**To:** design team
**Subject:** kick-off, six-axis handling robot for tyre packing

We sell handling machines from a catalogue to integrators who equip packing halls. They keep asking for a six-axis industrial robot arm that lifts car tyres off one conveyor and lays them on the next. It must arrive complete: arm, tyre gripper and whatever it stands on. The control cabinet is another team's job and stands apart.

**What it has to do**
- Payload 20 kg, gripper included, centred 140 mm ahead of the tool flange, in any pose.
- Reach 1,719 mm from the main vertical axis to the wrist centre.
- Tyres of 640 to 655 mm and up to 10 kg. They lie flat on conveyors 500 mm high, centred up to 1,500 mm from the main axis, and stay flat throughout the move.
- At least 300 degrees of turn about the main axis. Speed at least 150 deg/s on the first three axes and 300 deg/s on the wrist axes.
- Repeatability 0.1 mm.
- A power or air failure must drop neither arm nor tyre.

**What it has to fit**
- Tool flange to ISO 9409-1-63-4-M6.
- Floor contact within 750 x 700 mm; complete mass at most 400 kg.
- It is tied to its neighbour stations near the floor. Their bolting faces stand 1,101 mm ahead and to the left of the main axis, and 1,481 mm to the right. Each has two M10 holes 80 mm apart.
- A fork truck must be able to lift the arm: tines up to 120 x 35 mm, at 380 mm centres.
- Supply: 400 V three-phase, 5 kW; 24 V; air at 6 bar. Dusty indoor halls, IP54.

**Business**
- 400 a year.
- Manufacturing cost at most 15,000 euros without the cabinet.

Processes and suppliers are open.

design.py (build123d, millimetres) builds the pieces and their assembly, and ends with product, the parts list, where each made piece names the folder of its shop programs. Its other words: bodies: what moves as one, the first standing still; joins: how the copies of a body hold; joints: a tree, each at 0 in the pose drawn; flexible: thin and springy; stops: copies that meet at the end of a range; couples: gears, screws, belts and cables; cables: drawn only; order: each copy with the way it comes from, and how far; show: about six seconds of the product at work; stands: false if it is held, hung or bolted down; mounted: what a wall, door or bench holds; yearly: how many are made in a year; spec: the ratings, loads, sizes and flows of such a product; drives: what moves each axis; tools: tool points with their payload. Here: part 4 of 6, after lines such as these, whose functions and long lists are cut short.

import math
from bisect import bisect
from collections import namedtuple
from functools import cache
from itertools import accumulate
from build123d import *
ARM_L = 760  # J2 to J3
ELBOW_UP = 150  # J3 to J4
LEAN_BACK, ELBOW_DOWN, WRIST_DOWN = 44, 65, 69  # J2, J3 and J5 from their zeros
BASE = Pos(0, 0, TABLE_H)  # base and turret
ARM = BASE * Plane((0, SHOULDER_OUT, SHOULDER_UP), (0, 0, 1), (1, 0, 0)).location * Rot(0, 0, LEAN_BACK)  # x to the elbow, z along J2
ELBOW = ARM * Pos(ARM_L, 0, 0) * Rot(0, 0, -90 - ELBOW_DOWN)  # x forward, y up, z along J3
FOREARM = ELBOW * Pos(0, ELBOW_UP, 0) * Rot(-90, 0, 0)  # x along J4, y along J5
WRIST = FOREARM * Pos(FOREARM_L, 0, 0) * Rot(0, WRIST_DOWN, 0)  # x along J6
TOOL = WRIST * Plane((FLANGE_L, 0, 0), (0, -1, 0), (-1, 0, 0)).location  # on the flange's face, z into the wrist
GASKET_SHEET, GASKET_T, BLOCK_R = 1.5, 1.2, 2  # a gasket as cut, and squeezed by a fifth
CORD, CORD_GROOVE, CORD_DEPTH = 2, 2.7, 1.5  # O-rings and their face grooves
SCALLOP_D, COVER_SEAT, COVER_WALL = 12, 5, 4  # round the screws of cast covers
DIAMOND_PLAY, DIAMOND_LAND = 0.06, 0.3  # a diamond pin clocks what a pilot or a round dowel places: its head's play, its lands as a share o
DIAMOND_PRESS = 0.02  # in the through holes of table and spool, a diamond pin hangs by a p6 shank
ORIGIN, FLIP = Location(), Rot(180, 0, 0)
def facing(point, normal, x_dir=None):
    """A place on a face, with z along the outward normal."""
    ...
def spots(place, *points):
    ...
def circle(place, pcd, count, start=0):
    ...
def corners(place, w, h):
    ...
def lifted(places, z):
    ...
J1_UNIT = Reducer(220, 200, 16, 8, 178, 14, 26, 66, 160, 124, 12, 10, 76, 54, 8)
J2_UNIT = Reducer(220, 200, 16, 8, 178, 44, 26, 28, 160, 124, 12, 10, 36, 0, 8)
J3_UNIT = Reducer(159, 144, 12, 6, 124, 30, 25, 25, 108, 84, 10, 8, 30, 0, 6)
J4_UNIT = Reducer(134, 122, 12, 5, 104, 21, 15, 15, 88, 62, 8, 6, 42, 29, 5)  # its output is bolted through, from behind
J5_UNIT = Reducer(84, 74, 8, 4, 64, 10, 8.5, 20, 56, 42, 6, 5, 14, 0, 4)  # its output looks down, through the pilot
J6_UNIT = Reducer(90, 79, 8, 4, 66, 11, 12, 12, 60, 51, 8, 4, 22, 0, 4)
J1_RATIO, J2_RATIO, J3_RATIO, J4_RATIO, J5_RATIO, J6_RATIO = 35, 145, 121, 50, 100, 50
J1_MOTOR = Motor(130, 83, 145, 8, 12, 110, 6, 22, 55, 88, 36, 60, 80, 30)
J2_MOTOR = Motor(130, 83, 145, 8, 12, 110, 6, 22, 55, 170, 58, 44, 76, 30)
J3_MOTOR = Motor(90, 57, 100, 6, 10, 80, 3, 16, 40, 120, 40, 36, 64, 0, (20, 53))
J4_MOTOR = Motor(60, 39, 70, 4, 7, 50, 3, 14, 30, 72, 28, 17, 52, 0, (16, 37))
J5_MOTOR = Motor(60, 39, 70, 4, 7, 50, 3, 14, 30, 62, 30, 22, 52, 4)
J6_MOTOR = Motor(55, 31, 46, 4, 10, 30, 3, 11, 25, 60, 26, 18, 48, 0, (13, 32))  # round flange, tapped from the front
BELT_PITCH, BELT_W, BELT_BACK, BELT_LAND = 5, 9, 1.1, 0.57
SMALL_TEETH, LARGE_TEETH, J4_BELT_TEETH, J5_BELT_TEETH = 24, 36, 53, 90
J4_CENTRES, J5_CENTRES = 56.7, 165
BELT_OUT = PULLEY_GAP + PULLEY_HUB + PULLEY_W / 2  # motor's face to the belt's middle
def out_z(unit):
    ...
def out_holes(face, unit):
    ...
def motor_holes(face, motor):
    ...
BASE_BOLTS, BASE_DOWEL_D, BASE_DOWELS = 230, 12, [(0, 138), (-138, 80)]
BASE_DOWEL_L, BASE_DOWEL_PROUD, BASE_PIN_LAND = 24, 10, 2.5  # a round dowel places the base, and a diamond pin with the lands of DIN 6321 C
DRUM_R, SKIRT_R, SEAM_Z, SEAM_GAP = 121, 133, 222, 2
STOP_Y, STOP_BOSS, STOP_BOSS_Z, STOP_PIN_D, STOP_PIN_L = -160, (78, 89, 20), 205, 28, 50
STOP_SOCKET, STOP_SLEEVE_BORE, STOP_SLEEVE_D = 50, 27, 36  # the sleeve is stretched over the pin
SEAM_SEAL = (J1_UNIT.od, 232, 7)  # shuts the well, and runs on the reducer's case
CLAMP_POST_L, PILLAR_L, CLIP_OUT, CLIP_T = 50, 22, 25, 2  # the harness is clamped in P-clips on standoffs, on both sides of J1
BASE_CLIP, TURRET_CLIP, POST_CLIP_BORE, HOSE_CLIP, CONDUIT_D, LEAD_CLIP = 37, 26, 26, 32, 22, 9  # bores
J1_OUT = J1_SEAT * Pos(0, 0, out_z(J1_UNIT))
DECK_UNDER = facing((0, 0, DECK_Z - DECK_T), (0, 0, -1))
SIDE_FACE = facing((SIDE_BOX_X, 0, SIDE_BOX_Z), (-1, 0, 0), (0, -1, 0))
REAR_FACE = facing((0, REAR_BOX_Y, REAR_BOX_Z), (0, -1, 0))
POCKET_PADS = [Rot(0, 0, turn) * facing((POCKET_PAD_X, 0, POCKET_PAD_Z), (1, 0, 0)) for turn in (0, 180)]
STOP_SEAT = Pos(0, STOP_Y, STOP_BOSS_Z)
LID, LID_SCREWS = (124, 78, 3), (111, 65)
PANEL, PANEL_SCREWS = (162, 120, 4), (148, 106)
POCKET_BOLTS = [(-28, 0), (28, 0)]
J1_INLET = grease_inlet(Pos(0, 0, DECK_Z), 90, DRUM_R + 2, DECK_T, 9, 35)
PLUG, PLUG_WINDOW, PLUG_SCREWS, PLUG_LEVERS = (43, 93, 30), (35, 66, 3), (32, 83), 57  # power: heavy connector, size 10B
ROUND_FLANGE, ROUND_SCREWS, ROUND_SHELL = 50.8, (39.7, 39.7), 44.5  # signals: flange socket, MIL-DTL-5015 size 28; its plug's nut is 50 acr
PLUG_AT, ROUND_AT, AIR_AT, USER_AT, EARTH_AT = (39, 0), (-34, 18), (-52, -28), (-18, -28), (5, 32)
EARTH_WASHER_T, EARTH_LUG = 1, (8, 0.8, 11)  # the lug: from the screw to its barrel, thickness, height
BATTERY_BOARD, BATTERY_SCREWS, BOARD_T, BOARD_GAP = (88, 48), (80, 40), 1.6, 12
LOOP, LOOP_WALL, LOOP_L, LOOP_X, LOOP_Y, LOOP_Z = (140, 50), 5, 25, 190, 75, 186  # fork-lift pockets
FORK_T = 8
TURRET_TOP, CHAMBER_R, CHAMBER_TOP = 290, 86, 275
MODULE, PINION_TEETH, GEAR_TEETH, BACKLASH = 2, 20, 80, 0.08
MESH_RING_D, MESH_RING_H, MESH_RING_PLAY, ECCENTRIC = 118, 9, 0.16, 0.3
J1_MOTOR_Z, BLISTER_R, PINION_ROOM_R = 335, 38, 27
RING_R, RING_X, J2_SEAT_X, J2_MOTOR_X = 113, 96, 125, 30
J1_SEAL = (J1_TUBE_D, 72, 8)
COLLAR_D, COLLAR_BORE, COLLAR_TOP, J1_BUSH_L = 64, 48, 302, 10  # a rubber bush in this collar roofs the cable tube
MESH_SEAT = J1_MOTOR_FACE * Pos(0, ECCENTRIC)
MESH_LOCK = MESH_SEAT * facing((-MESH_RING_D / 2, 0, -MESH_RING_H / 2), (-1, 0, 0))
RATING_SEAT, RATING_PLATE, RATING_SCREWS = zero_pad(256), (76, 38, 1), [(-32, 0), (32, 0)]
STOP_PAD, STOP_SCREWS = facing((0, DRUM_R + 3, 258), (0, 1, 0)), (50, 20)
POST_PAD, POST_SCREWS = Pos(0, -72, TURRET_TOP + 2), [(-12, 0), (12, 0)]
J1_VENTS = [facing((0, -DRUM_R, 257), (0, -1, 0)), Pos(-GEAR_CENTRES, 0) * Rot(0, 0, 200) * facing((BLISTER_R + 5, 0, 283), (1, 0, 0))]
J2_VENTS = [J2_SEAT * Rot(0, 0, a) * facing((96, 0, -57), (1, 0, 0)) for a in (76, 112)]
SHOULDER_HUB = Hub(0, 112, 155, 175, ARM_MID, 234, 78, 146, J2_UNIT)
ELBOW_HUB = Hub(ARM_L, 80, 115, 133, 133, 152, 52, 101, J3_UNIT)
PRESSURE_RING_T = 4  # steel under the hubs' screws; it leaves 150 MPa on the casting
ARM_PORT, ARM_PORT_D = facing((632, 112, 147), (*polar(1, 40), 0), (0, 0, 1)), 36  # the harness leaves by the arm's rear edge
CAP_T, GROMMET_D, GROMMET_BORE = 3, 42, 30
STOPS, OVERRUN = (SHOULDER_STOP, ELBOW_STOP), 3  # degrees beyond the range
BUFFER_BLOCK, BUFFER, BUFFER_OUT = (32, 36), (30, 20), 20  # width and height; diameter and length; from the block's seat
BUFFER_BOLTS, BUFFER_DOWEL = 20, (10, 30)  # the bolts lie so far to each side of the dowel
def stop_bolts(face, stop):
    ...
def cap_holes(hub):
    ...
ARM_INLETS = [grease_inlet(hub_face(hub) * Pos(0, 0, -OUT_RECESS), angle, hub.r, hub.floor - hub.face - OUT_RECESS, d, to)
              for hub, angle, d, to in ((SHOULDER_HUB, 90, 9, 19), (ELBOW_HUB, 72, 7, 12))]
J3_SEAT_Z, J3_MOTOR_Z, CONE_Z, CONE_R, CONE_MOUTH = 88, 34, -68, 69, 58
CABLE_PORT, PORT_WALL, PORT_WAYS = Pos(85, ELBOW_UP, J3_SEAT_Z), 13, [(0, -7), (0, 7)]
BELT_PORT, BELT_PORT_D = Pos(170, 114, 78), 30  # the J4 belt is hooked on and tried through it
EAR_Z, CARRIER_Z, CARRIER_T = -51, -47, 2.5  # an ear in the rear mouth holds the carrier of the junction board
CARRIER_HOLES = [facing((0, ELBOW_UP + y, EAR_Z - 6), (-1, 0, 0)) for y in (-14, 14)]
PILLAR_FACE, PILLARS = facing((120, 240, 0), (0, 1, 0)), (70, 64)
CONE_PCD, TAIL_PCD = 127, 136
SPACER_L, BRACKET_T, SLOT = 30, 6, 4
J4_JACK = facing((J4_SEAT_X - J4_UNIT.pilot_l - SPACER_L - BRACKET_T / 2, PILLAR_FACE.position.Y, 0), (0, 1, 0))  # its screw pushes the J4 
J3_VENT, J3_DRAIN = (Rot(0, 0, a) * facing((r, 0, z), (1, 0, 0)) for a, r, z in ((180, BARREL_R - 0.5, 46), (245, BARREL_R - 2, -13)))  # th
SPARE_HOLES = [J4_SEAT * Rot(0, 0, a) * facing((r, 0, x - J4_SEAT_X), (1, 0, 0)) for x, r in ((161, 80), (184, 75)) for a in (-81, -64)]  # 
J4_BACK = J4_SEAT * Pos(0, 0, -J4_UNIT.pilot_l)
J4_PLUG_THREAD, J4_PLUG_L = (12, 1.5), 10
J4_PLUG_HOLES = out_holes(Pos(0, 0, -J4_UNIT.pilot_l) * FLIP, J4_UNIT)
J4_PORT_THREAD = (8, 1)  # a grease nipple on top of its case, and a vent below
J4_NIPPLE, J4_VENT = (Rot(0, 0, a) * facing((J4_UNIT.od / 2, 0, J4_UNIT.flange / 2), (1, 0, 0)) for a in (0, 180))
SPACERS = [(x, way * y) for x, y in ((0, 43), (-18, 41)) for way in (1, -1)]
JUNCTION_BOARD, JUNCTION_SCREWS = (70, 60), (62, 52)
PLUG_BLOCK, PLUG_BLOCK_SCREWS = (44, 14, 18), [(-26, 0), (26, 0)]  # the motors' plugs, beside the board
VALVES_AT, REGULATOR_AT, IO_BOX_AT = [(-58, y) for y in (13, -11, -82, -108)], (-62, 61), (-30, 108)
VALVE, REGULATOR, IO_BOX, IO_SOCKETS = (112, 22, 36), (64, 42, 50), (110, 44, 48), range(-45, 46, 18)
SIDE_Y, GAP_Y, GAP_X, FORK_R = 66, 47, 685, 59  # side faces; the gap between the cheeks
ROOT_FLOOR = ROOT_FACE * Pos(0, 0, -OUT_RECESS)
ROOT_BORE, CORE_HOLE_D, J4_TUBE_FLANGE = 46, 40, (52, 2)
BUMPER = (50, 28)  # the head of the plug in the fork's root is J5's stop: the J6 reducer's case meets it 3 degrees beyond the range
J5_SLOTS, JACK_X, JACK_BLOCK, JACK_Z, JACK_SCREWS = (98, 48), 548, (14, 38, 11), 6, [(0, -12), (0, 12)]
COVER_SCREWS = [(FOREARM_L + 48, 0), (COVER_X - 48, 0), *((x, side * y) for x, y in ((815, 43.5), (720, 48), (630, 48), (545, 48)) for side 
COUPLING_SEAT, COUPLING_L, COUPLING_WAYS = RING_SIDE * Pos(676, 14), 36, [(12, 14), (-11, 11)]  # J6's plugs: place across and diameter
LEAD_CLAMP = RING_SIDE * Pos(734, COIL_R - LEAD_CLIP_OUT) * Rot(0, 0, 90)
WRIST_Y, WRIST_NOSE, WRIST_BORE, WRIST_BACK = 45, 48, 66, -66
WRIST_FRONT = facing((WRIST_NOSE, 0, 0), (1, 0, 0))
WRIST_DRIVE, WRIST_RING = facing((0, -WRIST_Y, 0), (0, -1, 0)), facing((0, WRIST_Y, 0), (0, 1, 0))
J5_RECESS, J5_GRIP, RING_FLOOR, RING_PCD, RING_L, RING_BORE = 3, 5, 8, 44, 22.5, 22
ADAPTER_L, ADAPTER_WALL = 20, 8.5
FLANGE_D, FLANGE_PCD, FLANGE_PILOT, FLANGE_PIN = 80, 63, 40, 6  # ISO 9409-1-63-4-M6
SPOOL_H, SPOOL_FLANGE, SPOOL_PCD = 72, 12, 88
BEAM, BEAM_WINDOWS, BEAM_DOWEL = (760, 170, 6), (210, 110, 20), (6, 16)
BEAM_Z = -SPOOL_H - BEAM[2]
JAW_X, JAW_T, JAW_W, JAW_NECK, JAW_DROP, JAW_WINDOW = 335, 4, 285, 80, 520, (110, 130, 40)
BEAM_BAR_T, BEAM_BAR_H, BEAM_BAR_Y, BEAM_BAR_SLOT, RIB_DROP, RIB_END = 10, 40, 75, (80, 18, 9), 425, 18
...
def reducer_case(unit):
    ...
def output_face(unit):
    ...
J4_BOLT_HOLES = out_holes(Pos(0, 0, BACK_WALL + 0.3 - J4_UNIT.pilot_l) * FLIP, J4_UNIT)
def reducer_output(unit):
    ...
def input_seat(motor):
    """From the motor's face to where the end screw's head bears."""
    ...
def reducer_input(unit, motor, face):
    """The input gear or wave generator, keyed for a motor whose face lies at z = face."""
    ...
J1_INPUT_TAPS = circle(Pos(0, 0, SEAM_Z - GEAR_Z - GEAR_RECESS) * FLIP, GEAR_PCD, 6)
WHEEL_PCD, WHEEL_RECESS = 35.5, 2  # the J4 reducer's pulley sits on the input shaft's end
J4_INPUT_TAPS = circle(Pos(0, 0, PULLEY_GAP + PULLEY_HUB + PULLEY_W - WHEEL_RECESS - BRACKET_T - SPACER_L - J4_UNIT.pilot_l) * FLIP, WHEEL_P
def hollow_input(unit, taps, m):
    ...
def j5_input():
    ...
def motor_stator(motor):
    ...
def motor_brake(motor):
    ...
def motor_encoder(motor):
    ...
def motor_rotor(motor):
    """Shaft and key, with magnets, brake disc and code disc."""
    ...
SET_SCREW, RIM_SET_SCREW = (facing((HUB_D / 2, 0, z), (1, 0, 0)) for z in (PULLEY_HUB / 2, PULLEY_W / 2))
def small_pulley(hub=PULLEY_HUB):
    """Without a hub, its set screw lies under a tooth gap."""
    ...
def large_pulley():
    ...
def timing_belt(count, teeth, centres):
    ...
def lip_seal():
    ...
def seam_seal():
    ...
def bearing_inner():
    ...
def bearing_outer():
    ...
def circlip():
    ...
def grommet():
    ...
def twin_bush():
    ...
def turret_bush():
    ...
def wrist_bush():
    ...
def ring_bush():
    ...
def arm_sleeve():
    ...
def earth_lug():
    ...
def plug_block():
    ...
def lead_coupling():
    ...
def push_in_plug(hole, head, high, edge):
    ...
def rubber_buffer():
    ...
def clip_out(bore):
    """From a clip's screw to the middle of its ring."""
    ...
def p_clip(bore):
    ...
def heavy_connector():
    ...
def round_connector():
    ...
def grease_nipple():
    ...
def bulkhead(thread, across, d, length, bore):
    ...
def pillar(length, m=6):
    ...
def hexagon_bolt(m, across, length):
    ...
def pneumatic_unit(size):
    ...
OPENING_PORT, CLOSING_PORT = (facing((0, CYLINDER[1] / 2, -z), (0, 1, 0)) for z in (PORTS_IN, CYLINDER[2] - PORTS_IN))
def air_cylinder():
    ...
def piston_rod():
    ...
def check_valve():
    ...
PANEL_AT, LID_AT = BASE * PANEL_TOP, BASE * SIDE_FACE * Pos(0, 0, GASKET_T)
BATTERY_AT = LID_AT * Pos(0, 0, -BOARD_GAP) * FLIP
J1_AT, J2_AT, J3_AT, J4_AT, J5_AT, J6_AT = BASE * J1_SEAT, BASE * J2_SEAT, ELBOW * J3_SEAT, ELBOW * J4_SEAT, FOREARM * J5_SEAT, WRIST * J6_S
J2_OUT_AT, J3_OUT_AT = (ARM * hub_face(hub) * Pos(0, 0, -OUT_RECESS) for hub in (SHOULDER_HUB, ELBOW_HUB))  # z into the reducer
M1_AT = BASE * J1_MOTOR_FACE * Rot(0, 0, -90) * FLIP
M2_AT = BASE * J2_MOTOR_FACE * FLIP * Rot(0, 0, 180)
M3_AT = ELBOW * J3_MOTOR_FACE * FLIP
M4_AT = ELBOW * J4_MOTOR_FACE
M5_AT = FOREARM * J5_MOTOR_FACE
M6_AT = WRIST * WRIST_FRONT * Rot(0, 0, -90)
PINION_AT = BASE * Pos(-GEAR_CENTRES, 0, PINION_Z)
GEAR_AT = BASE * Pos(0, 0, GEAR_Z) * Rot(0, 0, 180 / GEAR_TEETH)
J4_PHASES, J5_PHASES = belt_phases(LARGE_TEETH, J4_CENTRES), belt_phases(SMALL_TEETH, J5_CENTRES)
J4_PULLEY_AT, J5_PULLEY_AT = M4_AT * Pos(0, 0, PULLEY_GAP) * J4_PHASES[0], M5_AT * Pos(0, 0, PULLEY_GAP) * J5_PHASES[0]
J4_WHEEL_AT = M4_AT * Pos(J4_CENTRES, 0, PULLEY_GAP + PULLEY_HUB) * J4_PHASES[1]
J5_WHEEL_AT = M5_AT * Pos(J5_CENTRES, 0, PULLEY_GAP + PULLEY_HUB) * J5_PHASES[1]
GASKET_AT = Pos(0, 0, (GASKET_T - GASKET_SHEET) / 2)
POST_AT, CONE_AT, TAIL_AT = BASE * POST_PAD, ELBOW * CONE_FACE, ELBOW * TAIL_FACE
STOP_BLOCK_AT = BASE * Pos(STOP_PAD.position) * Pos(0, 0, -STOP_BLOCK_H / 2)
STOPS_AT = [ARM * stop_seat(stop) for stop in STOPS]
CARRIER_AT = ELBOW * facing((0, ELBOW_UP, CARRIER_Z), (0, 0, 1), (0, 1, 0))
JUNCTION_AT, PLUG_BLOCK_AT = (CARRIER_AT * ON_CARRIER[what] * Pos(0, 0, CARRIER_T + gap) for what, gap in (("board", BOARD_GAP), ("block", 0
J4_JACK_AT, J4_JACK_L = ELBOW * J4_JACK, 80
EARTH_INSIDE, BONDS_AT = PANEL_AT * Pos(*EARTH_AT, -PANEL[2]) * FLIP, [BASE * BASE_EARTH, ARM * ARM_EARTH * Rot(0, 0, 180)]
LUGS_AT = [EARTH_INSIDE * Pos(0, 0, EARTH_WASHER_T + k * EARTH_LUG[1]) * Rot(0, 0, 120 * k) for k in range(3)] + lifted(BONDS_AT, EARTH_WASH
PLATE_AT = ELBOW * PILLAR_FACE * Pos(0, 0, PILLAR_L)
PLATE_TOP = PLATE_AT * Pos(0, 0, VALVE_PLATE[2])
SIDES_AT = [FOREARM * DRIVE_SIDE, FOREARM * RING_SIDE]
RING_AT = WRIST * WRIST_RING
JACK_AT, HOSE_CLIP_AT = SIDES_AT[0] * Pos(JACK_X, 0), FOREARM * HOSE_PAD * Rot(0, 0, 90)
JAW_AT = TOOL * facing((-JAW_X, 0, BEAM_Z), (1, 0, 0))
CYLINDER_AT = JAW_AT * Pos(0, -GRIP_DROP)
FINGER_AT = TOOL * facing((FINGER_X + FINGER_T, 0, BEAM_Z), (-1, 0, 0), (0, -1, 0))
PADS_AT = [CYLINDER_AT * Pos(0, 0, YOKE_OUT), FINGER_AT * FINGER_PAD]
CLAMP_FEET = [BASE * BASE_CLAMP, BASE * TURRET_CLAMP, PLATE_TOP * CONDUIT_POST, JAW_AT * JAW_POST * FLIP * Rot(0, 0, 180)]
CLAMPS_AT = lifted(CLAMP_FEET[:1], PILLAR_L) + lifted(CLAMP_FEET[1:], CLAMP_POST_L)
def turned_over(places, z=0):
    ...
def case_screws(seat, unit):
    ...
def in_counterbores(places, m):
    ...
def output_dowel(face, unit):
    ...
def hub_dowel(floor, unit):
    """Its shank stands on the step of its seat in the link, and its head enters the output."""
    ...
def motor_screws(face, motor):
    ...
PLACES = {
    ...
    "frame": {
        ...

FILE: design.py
        "Grease plug": [BASE * p for p in lifted(J1_INLET[0].places, -1)],
        "Seam seal": [BASE * Pos(0, 0, SEAM_Z - SEAM_GAP - SEAM_SEAL[2])],
        "J1 reducer output": [J1_AT],
        "J1 dowel": hub_dowel(BASE * J1_OUT * FLIP, J1_UNIT),
        "J1 output O-ring": [BASE * J1_OUT * Pos(0, 0, -CORD_DEPTH / 2)],
        "J1 output screw": out_holes(BASE * DECK_UNDER, J1_UNIT),
        "Connector gasket": [BASE * REAR_FACE * GASKET_AT],
        "Connector plate": [BASE * REAR_FACE * Pos(0, 0, GASKET_T)],
        "Connector plate screw": corners(PANEL_AT, *PANEL_SCREWS),
        "Power connector": [PANEL_AT * Pos(*PLUG_AT)],
        "Signal connector": [PANEL_AT * Pos(*ROUND_AT)],
        "Connector screw": corners(PANEL_AT * Pos(*PLUG_AT, 4), *PLUG_SCREWS),
        "Signal connector screw": corners(PANEL_AT * Pos(*ROUND_AT, 4), *ROUND_SCREWS),
        "Earth screw": [PANEL_AT * Pos(*EARTH_AT)],
        "Earth lock washer": [EARTH_INSIDE, BONDS_AT[0]],
        "Earth lug": LUGS_AT[:4],
        "Earth nut": lifted(LUGS_AT[2:3], EARTH_LUG[1]),
        "Bonding screw": lifted(LUGS_AT[3:4], EARTH_LUG[1]),
        "Air inlet": [PANEL_AT * Pos(*AIR_AT)],
        "Tool cable gland": [PANEL_AT * Pos(*USER_AT)],
        "Battery gasket": [BASE * SIDE_FACE * GASKET_AT],
        "Battery lid": [LID_AT],
        "Battery lid screw": corners(LID_AT * Pos(0, 0, LID[2]), *LID_SCREWS),
        "Board standoff": corners(LID_AT * Pos(0, 0, -BOARD_GAP), *BATTERY_SCREWS),
        "Standoff screw": corners(LID_AT * Pos(0, 0, LID[2]), *BATTERY_SCREWS),
        "Battery board": [BATTERY_AT],
        "Battery board screw": corners(BATTERY_AT * Pos(0, 0, BOARD_T), *BATTERY_SCREWS),
        "Fork bracket": [BASE * p for p in POCKET_PADS],
        "Fork loop": [BASE * facing((i * LOOP_X, j * LOOP_Y - LOOP_L / 2, LOOP_Z + LOOP[1] / 2), (0, 1, 0)) for i in (1, -1) for j in (1, -1)],
        "Fork bracket screw": [p for seat in POCKET_PADS for p in spots(BASE * seat * Pos(0, 0, FORK_T), *POCKET_BOLTS)],
        "Stop pin": [BASE * STOP_SEAT],
        "Stop sleeve": [BASE * STOP_SEAT],
        "Base clamp standoff": [CLAMP_FEET[0]],
        "Base cable clamp": [CLAMPS_AT[0]],
        "Clamp screw": [CLAMPS_AT[0] * Pos(0, 0, CLIP_T)],
    },
    "turret": {
        "Turret": [BASE],
        "J1 lip seal": [BASE * Pos(0, 0, CHAMBER_TOP + J1_SEAL[2]) * FLIP],
        "Turret bush": [BASE * Pos(0, 0, COLLAR_TOP)],
        "J1 reducer case": [J1_AT],
        "J1 case O-ring": [J1_AT * Pos(0, 0, CORD_DEPTH / 2)],
        "J1 case screw": case_screws(J1_AT, J1_UNIT),
        "J1 motor stator": [M1_AT],
        "J1 motor brake": [M1_AT],
        "J1 motor encoder": [M1_AT],
        "J1 motor O-ring": [M1_AT * Pos(0, 0, -CORD_DEPTH / 2)],
        "J1 motor screw": motor_screws(M1_AT, J1_MOTOR),
        "J2 reducer case": [J2_AT],
        "J2 case O-ring": [J2_AT * Pos(0, 0, CORD_DEPTH / 2)],
        "J2 case screw": case_screws(J2_AT, J2_UNIT),
        "J2 motor stator": [M2_AT],
        "J2 motor brake": [M2_AT],
        "J2 motor encoder": [M2_AT],
        "J2 motor O-ring": [M2_AT * Pos(0, 0, -CORD_DEPTH / 2)],
        "J2 motor screw": motor_screws(M2_AT, J2_MOTOR),
        "Grease plug": [BASE * p for p in lifted(J1_VENTS + J2_VENTS, -2)],
        "Eccentric ring": [BASE * MESH_SEAT * Pos(0, 0, -MESH_RING_H)],
        "Eccentric ring set screw": [BASE * MESH_LOCK * Pos(0, 0, 8 - MESH_RING_PLAY / 2)],
        "Rating plate": [BASE * RATING_SEAT],
        "Rating plate screw": spots(BASE * RATING_SEAT * Pos(0, 0, RATING_PLATE[2]), *RATING_SCREWS),
        "Stop block": [STOP_BLOCK_AT],
        "Stop block screw": in_counterbores(corners(STOP_BLOCK_AT * STOP_BLOCK_FACE, *STOP_SCREWS), 8),
        "Harness post": [POST_AT],
        "Harness post screw": spots(POST_AT * Pos(0, 0, POST_T), *POST_SCREWS),
        "Clamp standoff": [CLAMP_FEET[1]],
        "Turret cable clamp": [CLAMPS_AT[1]],
        "Clamp screw": [CLAMPS_AT[1] * Pos(0, 0, CLIP_T)],
        "Harness clip": [POST_AT * post_clip_place()],
        "Harness clip screw": [POST_AT * post_clip_place() * Pos(0, 0, CLIP_T)],
    },
    "J1 rotor": {
        "J1 motor rotor": [PINION_AT * Pos(0, 0, J1_MOTOR_Z - PINION_Z) * FLIP],
        "Pinion": [PINION_AT],
        "Pinion screw": [PINION_AT * Pos(0, 0, 7) * FLIP],
    },
    "J2 rotor": {
        "J2 motor rotor": [M2_AT],
        "J2 reducer input": [J2_AT * Rot(0, 0, 180)],
        "J2 end screw": [M2_AT * Pos(0, 0, input_seat(J2_MOTOR))],
    },
    "J1 input": {
        "J1 reducer input": [J1_AT * Rot(0, 0, -180 / GEAR_TEETH)],
        "Centre gear": [GEAR_AT],
        "Centre gear screw": [GEAR_AT * p for p in GEAR_HOLES],
    },
    "lower arm": {
        "Lower arm": [ARM],
        "J2 reducer output": [J2_OUT_AT * Pos(0, 0, out_z(J2_UNIT)) * FLIP],
        "J2 dowel": hub_dowel(J2_OUT_AT, J2_UNIT),
        "J2 output O-ring": [J2_OUT_AT * Pos(0, 0, CORD_DEPTH / 2)],
        "J2 pressure ring": [ARM * Pos(0, 0, SHOULDER_HUB.floor)],
        "J2 output screw": out_holes(ARM * Pos(0, 0, SHOULDER_HUB.floor + PRESSURE_RING_T), J2_UNIT),
        "Earth lock washer": BONDS_AT[1:],
        "Earth lug": LUGS_AT[4:],
        "Bonding screw": lifted(LUGS_AT[4:], EARTH_LUG[1]),
        "J3 reducer output": [J3_OUT_AT * Pos(0, 0, out_z(J3_UNIT)) * FLIP],
        "J3 dowel": hub_dowel(J3_OUT_AT, J3_UNIT),
        "J3 output O-ring": [J3_OUT_AT * Pos(0, 0, CORD_DEPTH / 2)],
        "J3 pressure ring": [ARM * Pos(ARM_L, 0, ELBOW_HUB.floor)],
        "J3 output screw": out_holes(ARM * Pos(ARM_L, 0, ELBOW_HUB.floor + PRESSURE_RING_T), J3_UNIT),
        "Shoulder cap": [ARM * Pos(0, 0, SHOULDER_HUB.top)],
        "Elbow cap": [ARM * Pos(ARM_L, 0, ELBOW_HUB.top)],
        "Cap screw": [ARM * p for hub in (SHOULDER_HUB, ELBOW_HUB) for p in lifted(cap_holes(hub), CAP_T)],
        "Cap grommet": [ARM * Pos(0, 0, SHOULDER_HUB.top)],
        "Arm grommet": [ARM * ARM_PORT],
        "Grease plug": [ARM * p for inlet in ARM_INLETS for p in lifted(inlet[0].places, -1)],
        "Buffer block": STOPS_AT[:1],
        "Elbow buffer block": STOPS_AT[1:],
        "Buffer dowel": [seat * Pos(stop.r, 0, -BUFFER_DOWEL[1] / 2) for seat, stop in zip(STOPS_AT, STOPS)],
        "Buffer block screw": in_counterbores([p for seat, stop in zip(STOPS_AT, STOPS) for p in stop_bolts(seat * Pos(0, 0, BUFFER_BLOCK[1]), stop)], 10),
        "Buffer": [seat * end for seat, stop in zip(STOPS_AT, STOPS) for end in buffer_ends(stop)],
    },

    "elbow": {
        "Elbow housing": [ELBOW],
        "J3 reducer case": [J3_AT],
        "J3 case O-ring": [J3_AT * Pos(0, 0, CORD_DEPTH / 2)],
        "J3 case screw": case_screws(J3_AT, J3_UNIT),
        "J3 motor stator": [M3_AT],
        "J3 motor brake": [M3_AT],
        "J3 motor encoder": [M3_AT],
        "J3 motor O-ring": [M3_AT * Pos(0, 0, -CORD_DEPTH / 2)],
        "J3 motor screw": motor_screws(M3_AT, J3_MOTOR),
        "Grease plug": [ELBOW * p for p in lifted([J3_VENT, J3_DRAIN], -1)],
        "Blanking screw": [ELBOW * p for p in SPARE_HOLES],
        "Motor cone": [CONE_AT],
        "Motor cone screw": circle(CONE_AT * Pos(0, 0, COVER_SEAT), CONE_PCD, 4, 45),
        "J4 reducer case": [J4_AT],
        "J4 case screw": case_screws(J4_AT, J4_UNIT),
        "J4 case plug": [J4_AT * p for p in lifted(J4_PLUG_HOLES, J4_PLUG_L + 0.5 - BACK_WALL)],
        "J4 grease nipple": [J4_AT * J4_NIPPLE],
        "J4 vent plug": [J4_AT * J4_VENT],
        "J4 spacer": turned_over(spots(ELBOW * J4_BACK, *SPACERS)),
        "J4 bracket": [M4_AT],
        "Wrist cable bush": [M4_AT * Pos(J4_CENTRES, 0)],
        "J4 bracket screw": turned_over(spots(M4_AT * Pos(J4_CENTRES, 0), *SPACERS)),
        "J4 motor stator": [M4_AT],
        "J4 motor brake": [M4_AT],
        "J4 motor encoder": [M4_AT],
        "J4 motor screw": motor_screws(M4_AT, J4_MOTOR),
        "J4 belt": [M4_AT * Pos(0, 0, BELT_OUT - BELT_W / 2)],
        "J4 jacking screw": [J4_JACK_AT * Pos(0, 0, ELBOW_UP - J4_CENTRES + J4_BRACKET_TOP + J4_JACK_L - J4_JACK.position.Y)],
        "J4 jacking nut": [J4_JACK_AT],
        "Belt port plug": [ELBOW * BELT_PORT],
        "Rear cover": [TAIL_AT],
        "Rear cover screw": circle(TAIL_AT * Pos(0, 0, COVER_SEAT), TAIL_PCD, 4, 45),
        "Board carrier": [CARRIER_AT],
        "Carrier screw": [ELBOW * p for p in lifted(CARRIER_HOLES, CARRIER_T)],
        "Board standoff": corners(JUNCTION_AT * Pos(0, 0, -BOARD_GAP), *JUNCTION_SCREWS),
        "Standoff screw": turned_over(corners(JUNCTION_AT, *JUNCTION_SCREWS), -BOARD_GAP - CARRIER_T),
        "Junction board": [JUNCTION_AT],
        "Junction board screw": corners(JUNCTION_AT * Pos(0, 0, BOARD_T), *JUNCTION_SCREWS),
        "Motor plug block": [PLUG_BLOCK_AT],
        "Plug block screw": spots(PLUG_BLOCK_AT * Pos(0, 0, 3), *PLUG_BLOCK_SCREWS),
        "Elbow bush": [ELBOW * CABLE_PORT * Pos(0, 0, -PORT_WALL)],
        "Pillar": corners(ELBOW * PILLAR_FACE, *PILLARS),
        "Valve plate": [PLATE_AT],
        "Valve plate screw": corners(PLATE_TOP, *PILLARS),
        "Valve": spots(PLATE_TOP, *VALVES_AT),
        "Regulator": [PLATE_TOP * Pos(*REGULATOR_AT)],
        "Distribution box": [PLATE_TOP * Pos(*IO_BOX_AT)],
        "Valve screw": turned_over([p for at, size in PLATE_UNITS for p in unit_screws(PLATE_AT * Pos(*at), size)]),
        "Clamp standoff": [CLAMP_FEET[2]],
        "Conduit clamp": [CLAMPS_AT[2]],
        "Clamp screw": [CLAMPS_AT[2] * Pos(0, 0, CLIP_T)],
    },
    "J3 rotor": {
        "J3 motor rotor": [M3_AT],
        "J3 reducer input": [J3_AT],
        "J3 end screw": [M3_AT * Pos(0, 0, input_seat(J3_MOTOR))],
    },
    "J4 rotor": {
        "J4 motor rotor": [M4_AT * J4_PHASES[0]],
        "J4 motor pulley": [J4_PULLEY_AT],
        "J4 motor pulley set screw": [J4_PULLEY_AT * SET_SCREW],
    },
    "J4 input": {
        "J4 reducer input": [J4_AT * J4_PHASES[1]],
        "J4 reducer pulley": [J4_WHEEL_AT],
        "J4 pulley screw": turned_over(circle(J4_WHEEL_AT, WHEEL_PCD, 6)),
    },
    "forearm": {
        "Forearm": [FOREARM],
        "J4 reducer output": [J4_AT],
        "J4 dowel": output_dowel(J4_AT * output_face(J4_UNIT) * FLIP, J4_UNIT),
        "J4 output screw": in_counterbores([J4_AT * p for p in J4_BOLT_HOLES], J4_UNIT.out_m),
        "J4 cable tube": [FOREARM * ROOT_FLOOR * Pos(0, 0, -J4_TUBE_FLANGE[1])],
        "Root plug": [FOREARM * facing((GAP_X, 0, 0), (1, 0, 0))],
        "J5 reducer case": [J5_AT],
        "J5 case screw": case_screws(J5_AT, J5_UNIT),
        "J5 bracket": [M5_AT],
        "J5 bracket screw": corners(M5_AT * Pos(0, 0, BRACKET_T), *J5_SLOTS),
        "J5 motor stator": [M5_AT * Rot(0, 0, 90)],
        "J5 motor brake": [M5_AT * Rot(0, 0, 90)],
        "J5 motor encoder": [M5_AT * Rot(0, 0, 90)],
        "J5 motor screw": motor_screws(M5_AT, J5_MOTOR),
        "J5 belt": [M5_AT * Pos(0, 0, BELT_OUT - BELT_W / 2)],
        "Jack block": [JACK_AT],
        "Jack block screw": spots(JACK_AT * Pos(0, 0, JACK_BLOCK[2] - 4.6), *JACK_SCREWS),
        "Jacking screw": [JACK_AT * JACK_HOLE[0].places[0]],
        "J5 bearing outer ring": [RING_AT * Pos(0, 0, RING_SHOULDER)],
        "J6 lead coupling": [FOREARM * COUPLING_SEAT],
        "Coupling screw": [FOREARM * COUPLING_SEAT * Pos(0, 0, 3)],
        "J6 lead clamp": [FOREARM * LEAD_CLAMP],
        "J6 lead clamp screw": [FOREARM * LEAD_CLAMP * Pos(0, 0, CLIP_T)],
        "Side gasket": [side * GASKET_AT for side in SIDES_AT],
        "Side cover": lifted(SIDES_AT, GASKET_T),
        "Side cover screw": [p for side in lifted(SIDES_AT, GASKET_T + COVER_SEAT) for p in spots(side, *COVER_SCREWS)],
        "Hose clip": [HOSE_CLIP_AT],
        "Hose clip screw": [HOSE_CLIP_AT * Pos(0, 0, CLIP_T)],
    },
    "J5 rotor": {
        "J5 motor rotor": [M5_AT * J5_PHASES[0]],
        "J5 motor pulley": [J5_PULLEY_AT],
        "J5 motor pulley set screw": [J5_PULLEY_AT * SET_SCREW],
    },
    "J5 input": {
        "J5 reducer input": [J5_AT * J5_PHASES[1]],
        "J5 reducer pulley": [J5_WHEEL_AT],
        "J5 reducer pulley set screw": [J5_WHEEL_AT * RIM_SET_SCREW],
    },
    "wrist": {
        "Wrist body": [WRIST],
        "J5 reducer output": [J5_AT * Rot(0, 0, -WRIST_DOWN)],
        "J5 dowel": hub_dowel(WRIST * WRIST_DRIVE * Pos(0, 0, -J5_RECESS), J5_UNIT),
        "J5 output screw": turned_over(out_holes(WRIST * WRIST_DRIVE, J5_UNIT), -J5_RECESS - J5_GRIP),
        "Bearing ring": [RING_AT],
        "Bearing ring screw": circle(RING_AT * Pos(0, 0, RING_FLOOR), RING_PCD, 6),
        "J5 bearing inner ring": [RING_AT * Pos(0, 0, RING_SHOULDER)],
        "Circlip": [RING_AT * Pos(0, 0, RING_CLIP + 0.05)],
        "J6 lead bush": [RING_AT * Pos(0, 0, RING_FLOOR)],
        "Coil cup": [RING_AT * Pos(0, 0, RING_L)],
        "J6 adapter": [WRIST * WRIST_FRONT],
        "J6 adapter O-ring": [WRIST * WRIST_FRONT * Pos(0, 0, -CORD_DEPTH / 2)],
        "J6 motor stator": [M6_AT],
        "J6 motor brake": [M6_AT],
        "J6 motor encoder": [M6_AT],
        "J6 motor screw": motor_holes(M6_AT * Pos(0, 0, ADAPTER_WALL - 4.6), J6_MOTOR),
        "J6 case O-ring": [J6_AT * Pos(0, 0, -CORD_DEPTH / 2)],
        "J6 reducer case": [J6_AT],
        "J6 case screw": case_screws(J6_AT, J6_UNIT),
    },
    "J6 rotor": {
        "J6 motor rotor": [M6_AT],
        "J6 reducer input": [J6_AT * Rot(0, 0, -90)],
        "J6 end screw": [M6_AT * Pos(0, 0, input_seat(J6_MOTOR))],
    },
    "flange": {
        "Tool flange": [TOOL * FLIP],
        "J6 reducer output": [J6_AT],
        "J6 dowel": hub_dowel(J6_AT * output_face(J6_UNIT) * FLIP, J6_UNIT),
        "Flange screw": out_holes(TOOL * FLIP * Pos(0, 0, -4.6), J6_UNIT),
        "Flange dowel": [TOOL * Pos(FLANGE_PCD / 2, 0, -8)],
        "Gripper spool": [TOOL],
        "Spool screw": turned_over([TOOL * p for p in FLANGE_HOLES], -SPOOL_FLANGE),
        "Gripper beam": [TOOL * Pos(0, 0, BEAM_Z)],
        "Beam dowel": [TOOL * Rot(0, 0, 45) * Pos(SPOOL_PCD / 2, 0, BEAM_Z)],
        "Beam diamond pin": [TOOL * Rot(0, 0, 225) * Pos(SPOOL_PCD / 2, 0, BEAM_Z)],
        "Beam screw": turned_over(circle(TOOL, SPOOL_PCD, 4), BEAM_Z),
        "Beam bar": [TOOL * facing((0, i * BEAM_BAR_Y + BEAM_BAR_T / 2, BEAM_Z), (0, -1, 0)) for i in (1, -1)],
        "Beam bar screw": [TOOL * p for p in lifted(BEAM_BAR_HOLES, -SPOOL_H)],
        "Jaw plate": [JAW_AT],
        "Jaw plate screw": turned_over([JAW_AT * p for p in JAW_HOLES]),
        "Guide bar": [JAW_AT * Pos(-CROSS_BAR[2] / 2, -CROSS_BAR_DROP, -CROSS_BAR[0] / 2) * Rot(0, 90, 0)],
        "Guide bar screw": [JAW_AT * p for p in lifted(CROSS_BAR_HOLES, JAW_T)],
        "Clamp standoff": [CLAMP_FEET[3]],
        "Standoff nut": [JAW_AT * JAW_POST * Pos(0, 0, JAW_T)],
        "Conduit clamp": [CLAMPS_AT[3]],
        "Clamp screw": [CLAMPS_AT[3] * Pos(0, 0, CLIP_T)],
        "Cylinder barrel": [CYLINDER_AT],
        "Check valve": [CYLINDER_AT * CLOSING_PORT],
        "Cylinder screw": corners(CYLINDER_AT * Pos(0, 0, JAW_T), *CYLINDER_BOLTS),
        "Fixed finger": [FINGER_AT],
        "Finger screw": turned_over([FINGER_AT * p for p in FINGER_HOLES]),
        "Grip pad": [PADS_AT[1]],
        "Pad screw": in_counterbores(spots(PADS_AT[1] * Pos(0, 0, PAD[2]), *PAD_BOLTS), 6),
        "Pad rubber": [PADS_AT[1] * Pos(0, 0, PAD[2])],
    },
    "clamp": {
        "Cylinder rod": [CYLINDER_AT],
        "Grip pad": [PADS_AT[0]],
        "Pad screw": in_counterbores(spots(PADS_AT[0] * Pos(0, 0, PAD[2]), *PAD_BOLTS), 6),
        "Pad rubber": [PADS_AT[0] * Pos(0, 0, PAD[2])],
    },
}
WHERE = {name: [place for group in PLACES.values() for place in group.get(name, [])] for pieces in PLACES.values() for name in pieces}


def placed(name, piece):
    return [place * piece for place in WHERE[name]]


if __name__ == "__main__":
    assembly = Compound(children=[
        *placed("Table top", make_table_top()),  # Table top
        *placed("Tie leg", make_tie_leg()),  # Tie leg
        *placed("Table leg", make_table_leg()),  # Table leg
        *placed("Side rail", make_side_rail()),  # Side rail
        *placed("Cross rail", make_cross_rail()),  # Cross rail
        *placed("Right stretcher", make_right_stretcher()),  # Right stretcher
        *placed("Left stretcher", make_left_stretcher()),  # Left stretcher
        *placed("Front stretcher", make_front_stretcher()),  # Front stretcher
        *placed("Tie sleeve", make_tie_sleeve()),  # Tie sleeve
        *placed("Foot plate", make_foot_plate()),  # Foot plate
        *placed("Top gusset", make_top_gusset()),  # Top gusset
        *placed("Foot gusset", make_foot_gusset()),  # Foot gusset
        *placed("Tie plate", make_tie_plate()),  # Tie plate
        *placed("Tie bar", make_tie_bar()),  # Tie bar
        *placed("Long tie bar", make_long_tie_bar()),  # Long tie bar
        *placed("Tie bolt", cap_screw(10, 60)),  # Tie bolt
        *placed("Tie nut", hex_sleeve(10, 16, 8.4)),  # Tie nut
        *placed("Base", make_base()),  # Base
        *placed("Base dowel", sleeve(0, BASE_DOWEL_D, BASE_DOWEL_L, 1.2)),  # Base dowel
        *placed("Base diamond pin", diamond_pin(BASE_DOWEL_D, BASE_DOWEL_PROUD, BASE_DOWEL_L, DIAMOND_PRESS, BASE_PIN_LAND)),  # Base diamond pin
        *placed("Base washer", sleeve(17, 30, 3)),  # Base washer
        *placed("Base bolt", cap_screw(16, 50)),  # Base bolt
        *placed("J1 cable tube", make_j1_cable_tube()),  # J1 cable tube
        *placed("J1 tube liner", make_j1_tube_liner()),  # J1 tube liner
        *placed("Base floor", make_base_floor()),  # Base floor
        *placed("Base floor screw", cap_screw(4, 10)),  # Base floor screw
        *placed("Seam seal", seam_seal()),  # Seam seal
        *placed("J1 reducer output", reducer_output(J1_UNIT)),  # J1 reducer output
        *placed("J1 dowel", diamond_pin(8, 10, 20)),  # J1 dowel
        *placed("J1 output O-ring", o_ring(output_cord(J1_UNIT))),  # J1 output O-ring
        *placed("J1 output screw", cap_screw(10, 30)),  # J1 output screw
        *placed("Connector gasket", make_connector_gasket()),  # Connector gasket
        *placed("Connector plate", make_connector_plate()),  # Connector plate
        *placed("Connector plate screw", cap_screw(5, 12)),  # Connector plate screw
        *placed("Power connector", heavy_connector()),  # Power connector
        *placed("Signal connector", round_connector()),  # Signal connector
        *placed("Connector screw", cap_screw(4, 8)),  # Connector screw
        *placed("Signal connector screw", cap_screw(3, 8)),  # Signal connector screw
        *placed("Earth screw", cap_screw(4, 12)),  # Earth screw
        *placed("Earth lock washer", sleeve(4.3, 8, EARTH_WASHER_T)),  # Earth lock washer
        *placed("Earth lug", earth_lug()),  # Earth lug
        *placed("Earth nut", hex_sleeve(4, 7, 3.2)),  # Earth nut
        *placed("Bonding screw", cap_screw(4, 10)),  # Bonding screw
        *placed("Air inlet", bulkhead(14, 17, 15, 24, 8)),  # Air inlet
        *placed("Tool cable gland", bulkhead(20, 24, 22, 26, 9)),  # Tool cable gland
        *placed("Battery gasket", make_battery_gasket()),  # Battery gasket
        *placed("Battery lid", make_battery_lid()),  # Battery lid
        *placed("Battery lid screw", cap_screw(5, 12)),  # Battery lid screw
        *placed("Board standoff", hex_sleeve(3, 5.5, BOARD_GAP)),  # Board standoff
        *placed("Standoff screw", cap_screw(3, 8)),  # Standoff screw
        *placed("Battery board", make_battery_board()),  # Battery board
        *placed("Battery board screw", cap_screw(3, 6)),  # Battery board screw
        *placed("Fork bracket", make_fork_bracket()),  # Fork bracket
        *placed("Fork loop", make_fork_loop()),  # Fork loop
        *placed("Fork bracket screw", cap_screw(10, 20)),  # Fork bracket screw
        *placed("Stop pin", make_stop_pin()),  # Stop pin
        *placed("Stop sleeve", sleeve(STOP_SLEEVE_BORE, STOP_SLEEVE_D, STOP_PIN_L)),  # Stop sleeve
        *placed("Base clamp standoff", pillar(PILLAR_L)),  # Base clamp standoff
        *placed("Clamp standoff", pillar(CLAMP_POST_L)),  # Clamp standoff
        *placed("Base cable clamp", p_clip(BASE_CLIP)),  # Base cable clamp
        *placed("Clamp screw", cap_screw(6, 12)),  # Clamp screw
        *placed("Turret", make_turret()),  # Turret
        *placed("J1 lip seal", lip_seal()),  # J1 lip seal
        *placed("Turret bush", turret_bush()),  # Turret bush
        *placed("J1 reducer case", reducer_case(J1_UNIT)),  # J1 reducer case
        *placed("J1 case O-ring", o_ring(cord_bore(J1_UNIT.pilot))),  # J1 case O-ring
        *placed("J1 case screw", cap_screw(8, 30)),  # J1 case screw
        *placed("J1 motor stator", motor_stator(J1_MOTOR)),  # J1 motor stator
        *placed("J1 motor brake", motor_brake(J1_MOTOR)),  # J1 motor brake
        *placed("J1 motor encoder", motor_encoder(J1_MOTOR)),  # J1 motor encoder
        *placed("J1 motor O-ring", o_ring(motor_cord(J1_MOTOR))),  # J1 motor O-ring
        *placed("J1 motor screw", cap_screw(8, 25)),  # J1 motor screw
        *placed("J2 reducer case", reducer_case(J2_UNIT)),  # J2 reducer case
        *placed("J2 case O-ring", o_ring(cord_bore(J2_UNIT.pilot))),  # J2 case O-ring
        *placed("J2 case screw", cap_screw(8, 30)),  # J2 case screw
        *placed("J2 motor stator", motor_stator(J2_MOTOR)),  # J2 motor stator
        *placed("J2 motor brake", motor_brake(J2_MOTOR)),  # J2 motor brake
        *placed("J2 motor encoder", motor_encoder(J2_MOTOR)),  # J2 motor encoder
        *placed("J2 motor O-ring", o_ring(motor_cord(J2_MOTOR))),  # J2 motor O-ring
        *placed("J2 motor screw", cap_screw(8, 25)),  # J2 motor screw
        *placed("Grease plug", socket_plug(10, 8, 5)),  # Grease plug
        *placed("Eccentric ring", make_eccentric_ring()),  # Eccentric ring
        *placed("Eccentric ring set screw", socket_plug(4, 8, 2)),  # Eccentric ring set screw
        *placed("Rating plate", make_rating_plate()),  # Rating plate
        *placed("Rating plate screw", cap_screw(3, 6)),  # Rating plate screw
        *placed("Stop block", make_stop_block()),  # Stop block
        *placed("Stop block screw", cap_screw(8, 20)),  # Stop block screw
        *placed("Harness post", make_harness_post()),  # Harness post
        *placed("Harness post screw", cap_screw(6, 12)),  # Harness post screw
        *placed("Turret cable clamp", p_clip(TURRET_CLIP)),  # Turret cable clamp
        *placed("Harness clip", p_clip(POST_CLIP_BORE)),  # Harness clip
        *placed("Harness clip screw", cap_screw(6, 8)),  # Harness clip screw
        *placed("J1 motor rotor", motor_rotor(J1_MOTOR)),  # J1 motor rotor
        *placed("Pinion", make_pinion()),  # Pinion
        *placed("Pinion screw", cap_screw(6, 35)),  # Pinion screw
        *placed("J2 motor rotor", motor_rotor(J2_MOTOR)),  # J2 motor rotor
        *placed("J2 reducer input", reducer_input(J2_UNIT, J2_MOTOR, J2_MOTOR_X - J2_SEAT_X)),  # J2 reducer input
        *placed("J2 end screw", cap_screw(6, 20)),  # J2 end screw
        *placed("J1 reducer input", hollow_input(J1_UNIT, J1_INPUT_TAPS, 4)),  # J1 reducer input
        *placed("Centre gear", make_centre_gear()),  # Centre gear
        *placed("Centre gear screw", cap_screw(4, 25)),  # Centre gear screw
        *placed("Lower arm", make_lower_arm()),  # Lower arm
        *placed("J2 reducer output", reducer_output(J2_UNIT)),  # J2 reducer output
        *placed("J2 dowel", diamond_pin(8, 10, 20)),  # J2 dowel
        *placed("J2 output O-ring", o_ring(output_cord(J2_UNIT))),  # J2 output O-ring
        *placed("J2 pressure ring", make_j2_pressure_ring()),  # J2 pressure ring
        *placed("J2 output screw", cap_screw(10, 35)),  # J2 output screw
        *placed("J3 reducer output", reducer_output(J3_UNIT)),  # J3 reducer output
        *placed("J3 dowel", diamond_pin(6, 10, 20)),  # J3 dowel
        *placed("J3 output O-ring", o_ring(output_cord(J3_UNIT))),  # J3 output O-ring
        *placed("J3 pressure ring", make_j3_pressure_ring()),  # J3 pressure ring
        *placed("J3 output screw", cap_screw(8, 30)),  # J3 output screw
        *placed("Shoulder cap", make_shoulder_cap()),  # Shoulder cap
        *placed("Elbow cap", make_elbow_cap()),  # Elbow cap
        *placed("Cap screw", cap_screw(4, 12)),  # Cap screw
        *placed("Cap grommet", grommet()),  # Cap grommet
        *placed("Arm grommet", arm_sleeve()),  # Arm grommet
        *placed("Buffer block", make_buffer_block()),  # Buffer block
        *placed("Elbow buffer block", make_elbow_buffer_block()),  # Elbow buffer block
        *placed("Buffer dowel", sleeve(0, *BUFFER_DOWEL, 1)),  # Buffer dowel
        *placed("Buffer block screw", cap_screw(10, 45)),  # Buffer block screw
        *placed("Buffer", rubber_buffer()),  # Buffer
        *placed("Elbow housing", make_elbow_housing()),  # Elbow housing
        *placed("J3 reducer case", reducer_case(J3_UNIT)),  # J3 reducer case
        *placed("J3 case O-ring", o_ring(cord_bore(J3_UNIT.pilot))),  # J3 case O-ring
        *placed("J3 case screw", cap_screw(6, 30)),  # J3 case screw
        *placed("J3 motor stator", motor_stator(J3_MOTOR)),  # J3 motor stator
        *placed("J3 motor brake", motor_brake(J3_MOTOR)),  # J3 motor brake
        *placed("J3 motor encoder", motor_encoder(J3_MOTOR)),  # J3 motor encoder
        *placed("J3 motor O-ring", o_ring(motor_cord(J3_MOTOR))),  # J3 motor O-ring
        *placed("J3 motor screw", cap_screw(6, 20)),  # J3 motor screw
        *placed("Blanking screw", socket_plug(6, 8, 3)),  # Blanking screw
        *placed("Motor cone", make_motor_cone()),  # Motor cone
        *placed("Motor cone screw", cap_screw(4, 12)),  # Motor cone screw
        *placed("J4 reducer case", reducer_case(J4_UNIT)),  # J4 reducer case
        *placed("J4 case screw", cap_screw(5, 20)),  # J4 case screw
        *placed("J4 case plug", socket_plug(J4_PLUG_THREAD[0], J4_PLUG_L, 6)),  # J4 case plug
        *placed("J4 grease nipple", grease_nipple()),  # J4 grease nipple
        *placed("J4 vent plug", socket_plug(J4_PORT_THREAD[0], 8, 4)),  # J4 vent plug
        *placed("J4 spacer", pillar(SPACER_L, 4)),  # J4 spacer
        *placed("J4 bracket", make_j4_bracket()),  # J4 bracket
        *placed("Wrist cable bush", wrist_bush()),  # Wrist cable bush
        *placed("J4 bracket screw", cap_screw(4, 16)),  # J4 bracket screw
        *placed("J4 motor stator", motor_stator(J4_MOTOR)),  # J4 motor stator
        *placed("J4 motor brake", motor_brake(J4_MOTOR)),  # J4 motor brake
        *placed("J4 motor encoder", motor_encoder(J4_MOTOR)),  # J4 motor encoder
        *placed("J4 motor screw", cap_screw(4, 12)),  # J4 motor screw
        *placed("J4 belt", timing_belt(J4_BELT_TEETH, LARGE_TEETH, J4_CENTRES)),  # J4 belt
        *placed("J4 jacking screw", hexagon_bolt(6, 10, J4_JACK_L)),  # J4 jacking screw
        *placed("J4 jacking nut", hex_sleeve(6, 10, 5.2)),  # J4 jacking nut
        *placed("Belt port plug", push_in_plug(BELT_PORT_D, BELT_PORT_D + 8, 3, 1.5)),  # Belt port plug
        *placed("Rear cover", make_rear_cover()),  # Rear cover
        *placed("Rear cover screw", cap_screw(4, 12)),  # Rear cover screw
        *placed("Board carrier", make_board_carrier()),  # Board carrier
        *placed("Carrier screw", cap_screw(4, 12)),  # Carrier screw
        *placed("Junction board", make_junction_board()),  # Junction board
        *placed("Junction board screw", cap_screw(3, 6)),  # Junction board screw
        *placed("Motor plug block", plug_block()),  # Motor plug block
        *placed("Plug block screw", cap_screw(3, 6)),  # Plug block screw
        *placed("Elbow bush", twin_bush()),  # Elbow bush
        *placed("Pillar", pillar(PILLAR_L)),  # Pillar
        *placed("Valve plate", make_valve_plate()),  # Valve plate
        *placed("Valve plate screw", cap_screw(6, 16)),  # Valve plate screw
        *placed("Valve", pneumatic_unit(VALVE)),  # Valve
        *placed("Regulator", pneumatic_unit(REGULATOR)),  # Regulator
        *placed("Distribution box", pneumatic_unit(IO_BOX)),  # Distribution box
        *placed("Valve screw", cap_screw(4, 12)),  # Valve screw
        *placed("Conduit clamp", p_clip(CONDUIT_D)),  # Conduit clamp
        *placed("J3 motor rotor", motor_rotor(J3_MOTOR)),  # J3 motor rotor
        *placed("J3 reducer input", reducer_input(J3_UNIT, J3_MOTOR, J3_MOTOR_Z - J3_SEAT_Z)),  # J3 reducer input
        *placed("J3 end screw", cap_screw(5, 16)),  # J3 end screw
        *placed("J4 motor rotor", motor_rotor(J4_MOTOR)),  # J4 motor rotor
        *placed("J4 motor pulley", small_pulley()),  # J4 motor pulley

        *placed("J4 motor pulley set screw", socket_plug(4, 5, 2)),  # J4 motor pulley set screw
        *placed("J4 reducer input", hollow_input(J4_UNIT, J4_INPUT_TAPS, 3)),  # J4 reducer input
        *placed("J4 reducer pulley", large_pulley()),  # J4 reducer pulley
        *placed("J4 pulley screw", cap_screw(3, 20)),  # J4 pulley screw
        *placed("Forearm", make_forearm()),  # Forearm
        *placed("J4 reducer output", reducer_output(J4_UNIT)),  # J4 reducer output
        *placed("J4 dowel", diamond_pin(5, 5, 10)),  # J4 dowel
        *placed("J4 output screw", cap_screw(6, 40)),  # J4 output screw
        *placed("J4 cable tube", make_j4_cable_tube()),  # J4 cable tube
        *placed("Root plug", push_in_plug(CORE_HOLE_D, *BUMPER, 4)),  # Root plug
        *placed("J5 reducer case", reducer_case(J5_UNIT)),  # J5 reducer case
        *placed("J5 case screw", cap_screw(4, 12)),  # J5 case screw
        *placed("J5 bracket", make_j5_bracket()),  # J5 bracket
        *placed("J5 bracket screw", cap_screw(4, 12)),  # J5 bracket screw
        *placed("J5 motor stator", motor_stator(J5_MOTOR)),  # J5 motor stator
        *placed("J5 motor brake", motor_brake(J5_MOTOR)),  # J5 motor brake
        *placed("J5 motor encoder", motor_encoder(J5_MOTOR)),  # J5 motor encoder
        *placed("J5 motor screw", cap_screw(4, 12)),  # J5 motor screw
        *placed("J5 belt", timing_belt(J5_BELT_TEETH, SMALL_TEETH, J5_CENTRES)),  # J5 belt
        *placed("Jack block", make_jack_block()),  # Jack block
        *placed("Jack block screw", cap_screw(4, 12)),  # Jack block screw
        *placed("Jacking screw", cap_screw(4, 40)),  # Jacking screw
        *placed("J5 bearing outer ring", bearing_outer()),  # J5 bearing outer ring
        *placed("J6 lead coupling", lead_coupling()),  # J6 lead coupling
        *placed("Coupling screw", cap_screw(4, 10)),  # Coupling screw
        *placed("J6 lead clamp", p_clip(LEAD_CLIP)),  # J6 lead clamp
        *placed("J6 lead clamp screw", cap_screw(6, 12)),  # J6 lead clamp screw
        *placed("Side gasket", make_side_gasket()),  # Side gasket
        *placed("Side cover", make_side_cover()),  # Side cover
        *placed("Side cover screw", cap_screw(4, 12)),  # Side cover screw
        *placed("Hose clip", p_clip(HOSE_CLIP)),  # Hose clip
        *placed("Hose clip screw", cap_screw(6, 12)),  # Hose clip screw
        *placed("J5 motor rotor", motor_rotor(J5_MOTOR)),  # J5 motor rotor
        *placed("J5 motor pulley", small_pulley()),  # J5 motor pulley
        *placed("J5 motor pulley set screw", socket_plug(4, 5, 2)),  # J5 motor pulley set screw
        *placed("J5 reducer input", j5_input()),  # J5 reducer input
        *placed("J5 reducer pulley", small_pulley(hub=0)),  # J5 reducer pulley
        *placed("J5 reducer pulley set screw", socket_plug(4, 5, 2)),  # J5 reducer pulley set screw
        *placed("Wrist body", make_wrist_body()),  # Wrist body
        *placed("J5 reducer output", reducer_output(J5_UNIT)),  # J5 reducer output
        *placed("J5 dowel", sleeve(0, 4, 10, 0.4)),  # J5 dowel
        *placed("J5 output screw", cap_screw(5, 12)),  # J5 output screw
        *placed("Bearing ring", make_bearing_ring()),  # Bearing ring
        *placed("Bearing ring screw", cap_screw(4, 16)),  # Bearing ring screw
        *placed("J5 bearing inner ring", bearing_inner()),  # J5 bearing inner ring
        *placed("Circlip", circlip()),  # Circlip
        *placed("J6 lead bush", ring_bush()),  # J6 lead bush
        *placed("Coil cup", make_coil_cup()),  # Coil cup
        *placed("J6 adapter", make_j6_adapter()),  # J6 adapter
        *placed("J6 adapter O-ring", o_ring(WRIST_BORE)),  # J6 adapter O-ring
        *placed("J6 motor stator", motor_stator(J6_MOTOR)),  # J6 motor stator
        *placed("J6 motor brake", motor_brake(J6_MOTOR)),  # J6 motor brake
        *placed("J6 motor encoder", motor_encoder(J6_MOTOR)),  # J6 motor encoder
        *placed("J6 motor screw", cap_screw(4, 10)),  # J6 motor screw
        *placed("J6 case O-ring", o_ring(J6_UNIT.pilot)),  # J6 case O-ring
        *placed("J6 reducer case", reducer_case(J6_UNIT)),  # J6 reducer case
        *placed("J6 case screw", cap_screw(4, 35)),  # J6 case screw
        *placed("J6 motor rotor", motor_rotor(J6_MOTOR)),  # J6 motor rotor
        *placed("J6 reducer input", reducer_input(J6_UNIT, J6_MOTOR, -ADAPTER_L)),  # J6 reducer input
        *placed("J6 end screw", cap_screw(4, 12)),  # J6 end screw
        *placed("Tool flange", make_tool_flange()),  # Tool flange
        *placed("J6 reducer output", reducer_output(J6_UNIT)),  # J6 reducer output
        *placed("J6 dowel", diamond_pin(4, 5, 10)),  # J6 dowel
        *placed("Flange screw", cap_screw(4, 16)),  # Flange screw
        *placed("Flange dowel", sleeve(0, 6, 16, 0.6)),  # Flange dowel
        *placed("Gripper spool", make_gripper_spool()),  # Gripper spool
        *placed("Spool screw", cap_screw(6, 20)),  # Spool screw
        *placed("Gripper beam", make_gripper_beam()),  # Gripper beam
        *placed("Beam dowel", sleeve(0, *BEAM_DOWEL, 0.6)),  # Beam dowel
        *placed("Beam diamond pin", diamond_pin(BEAM_DOWEL[0], BEAM[2], BEAM_DOWEL[1], DIAMOND_PRESS)),  # Beam diamond pin
        *placed("Beam screw", cap_screw(8, 16)),  # Beam screw
        *placed("Beam bar", make_beam_bar()),  # Beam bar
        *placed("Beam bar screw", cap_screw(5, 16)),  # Beam bar screw
        *placed("Jaw plate", make_jaw_plate()),  # Jaw plate
        *placed("Jaw plate screw", cap_screw(5, 12)),  # Jaw plate screw
        *placed("Guide bar", make_guide_bar()),  # Guide bar
        *placed("Guide bar screw", cap_screw(6, 12)),  # Guide bar screw
        *placed("Standoff nut", hex_sleeve(6, 10, 5.2)),  # Standoff nut
        *placed("Cylinder barrel", air_cylinder()),  # Cylinder barrel
        *placed("Check valve", check_valve()),  # Check valve
        *placed("Cylinder screw", cap_screw(5, 12)),  # Cylinder screw
        *placed("Fixed finger", make_fixed_finger()),  # Fixed finger
        *placed("Finger screw", cap_screw(5, 35)),  # Finger screw
        *placed("Grip pad", make_grip_pad()),  # Grip pad
        *placed("Pad screw", cap_screw(6, 12)),  # Pad screw
        *placed("Pad rubber", make_pad_rubber()),  # Pad rubber
        *placed("Cylinder rod", piston_rod()),  # Cylinder rod
    ])


# ---------------------------------------------------------------- the product
WHITE, GREY, BLACK = "#e4e1d8 paint", "#45474a paint", "black paint"
STEEL, GEAR_STEEL, RUBBER, ACETAL = "mild steel S235", "case-hardening steel 16MnCr5", "rubber NBR", "acetal (POM)"
CAST, BAR, SHEET = "aluminium A356", "aluminium 6061-T6", "aluminium 5052-H32"  # the four cast links are heat-treated to T6
# The shafts of J1, J2 and J3 stand in their reducers' grease, which each motor's own oil seal keeps from its brake
J1_SERVO = "AC servo motor 130 frame, 400 V 2.5 kW, 9.5 N m, 5000 rpm, with shaft oil seal, 24 V brake 8 N m, 17-bit absolute encoder, PTC thermal protector read by the encoder"
J2_SERVO = "AC servo motor 130 frame, 400 V 3 kW, 14.3 N m, 4500 rpm, with shaft oil seal, 24 V brake 12 N m, 17-bit absolute encoder, PTC thermal protector read by the encoder"
J3_SERVO = "AC servo motor 90 frame, 400 V 1.3 kW, 6.2 N m, 4500 rpm, with shaft oil seal, 24 V brake 5 N m, 17-bit absolute encoder, PTC thermal protector read by the encoder"
J4_SERVO = "AC servo motor 60 frame, 400 V 0.6 kW, 1.9 N m, 6000 rpm, 24 V brake 2 N m, 17-bit absolute encoder, PTC thermal protector read by the encoder"
J5_SERVO = "AC servo motor 60 frame, 400 V 0.4 kW, 1.27 N m, 6000 rpm, 24 V brake 1.5 N m, 17-bit absolute encoder, PTC thermal protector read by the encoder"
J6_SERVO = "AC servo motor 55 frame, round flange, 400 V 0.4 kW, 1.27 N m, 6000 rpm, 24 V brake 1.5 N m, 17-bit absolute encoder, PTC thermal protector read by the encoder"
J1_REDUCER = f"hollow cycloidal reducer with angular contact bearings, {J1_RATIO} to 1, 1000 N m"
J2_REDUCER = f"cycloidal reducer with angular contact bearings, {J2_RATIO} to 1, 1400 N m"
J3_REDUCER = f"cycloidal reducer with angular contact bearings, {J3_RATIO} to 1, 550 N m"
J4_REDUCER = f"hollow cycloidal reducer with crossed roller bearing, sealed, {J4_RATIO} to 1, 98 N m, tilting moment 600 N m, bore 29"
J5_REDUCER = f"strain wave reducer, unit with crossed roller bearing and input shaft, {J5_RATIO} to 1, 52 N m, 191 N m momentary"
J6_REDUCER = f"strain wave reducer, unit with crossed roller bearing, {J6_RATIO} to 1, 33 N m"
J5_BEARING = "thin section ball bearing 60 x 78 x 10, sealed, radial, 11.4 kN"
AIR_CYLINDER = f"guided air cylinder {CYLINDER_BORE} x {STROKE}, double acting, two guide rods in ball bushes, with reed switch and throttle"


def made(folder, material, finish, threads=()):
    return {"folder": folder, "material": material, "finish": finish, **({"threads": threads} if threads else {})}


def unit(name, material, finish, grams, threads=()):
    return {"bought": name, "material": material, "finish": finish, "grams": grams, **({"threads": threads} if threads else {})}


def locating_pin(d, head, length, grams, fit="m6", land_w=None):
    lands = f", lands {land_w} wide" if land_w else ""
    return unit(f"diamond dowel pin, hardened and ground, head {d - DIAMOND_PLAY:g} x {head}{lands}, shank {d} {fit} x {length - head}", "steel", "bright steel", grams)


def screw(m, length):
    return {"bought": f"ISO4762 M{m}x{length}"}


def taper_plug(d, pitch, length, grams):
    return unit(f"taper screw plug DIN906 M{d}x{pitch}", "brass", "brass", grams, threads([ORIGIN], d, length, True, pitch))


def clip(bore, finish):
    return unit(f"rubber-lined steel cable clip, bore {bore}, band 15 wide, M6 hole {clip_out(bore)} from its middle", "steel", finish, round(0.7 * bore))


def standoff(length, grams, m=6):
    ends = threads([ORIGIN], m, 1.5 * m, True) + threads([Pos(0, 0, length)], m, 14)
    return unit(f"hexagon standoff M{m} x {length}, male and female", "steel", "zinc steel", grams, ends)


def belt(teeth):
    return {**unit(f"timing belt HTD 5M, {BELT_W} wide, endless, {teeth * BELT_PITCH} long, {teeth} teeth", "rubber", "black rubber", round(0.17 * teeth)), "flexible": True}


def copies(name):
    return [f"{name}-{k + 1}" for k in range(len(WHERE[name]))]


def bodies():
    count = dict.fromkeys(WHERE, 0)
    listed = {body: [] for body in PLACES}
    for body, pieces in PLACES.items():
        for name, places in pieces.items():
            listed[body] += copies(name)[count[name]:count[name] + len(places)]
            count[name] += len(places)
    return listed


def spot(place, *offset):
    return [round(v, 3) for v in (place * Pos(*offset or (0, 0, 0))).position]


def way(place, *direction):
    return [round(v, 6) for v in (place * Pos(*direction or (0, 0, 1))).position - place.position]


def hinge(name, on, moves, place, span=None):
    return {"name": name, "type": "hinge", "on": on, "moves": moves, "at": spot(place), "axis": way(place), **({"range": span} if span else {})}


def drive(joint, rated, peak, speed):
    return {"joint": joint, "by": [f"{joint} motor stator-1", f"{joint} motor rotor-1"], "rated": rated, "peak": peak, "speed": speed, "brake": True}


def reduction(follows, joint, ratio):
    return {"follows": follows, "drive": joint, "ratio": ratio, "between": [f"{joint} reducer input-1", f"{joint} reducer output-1"], "unit": True}
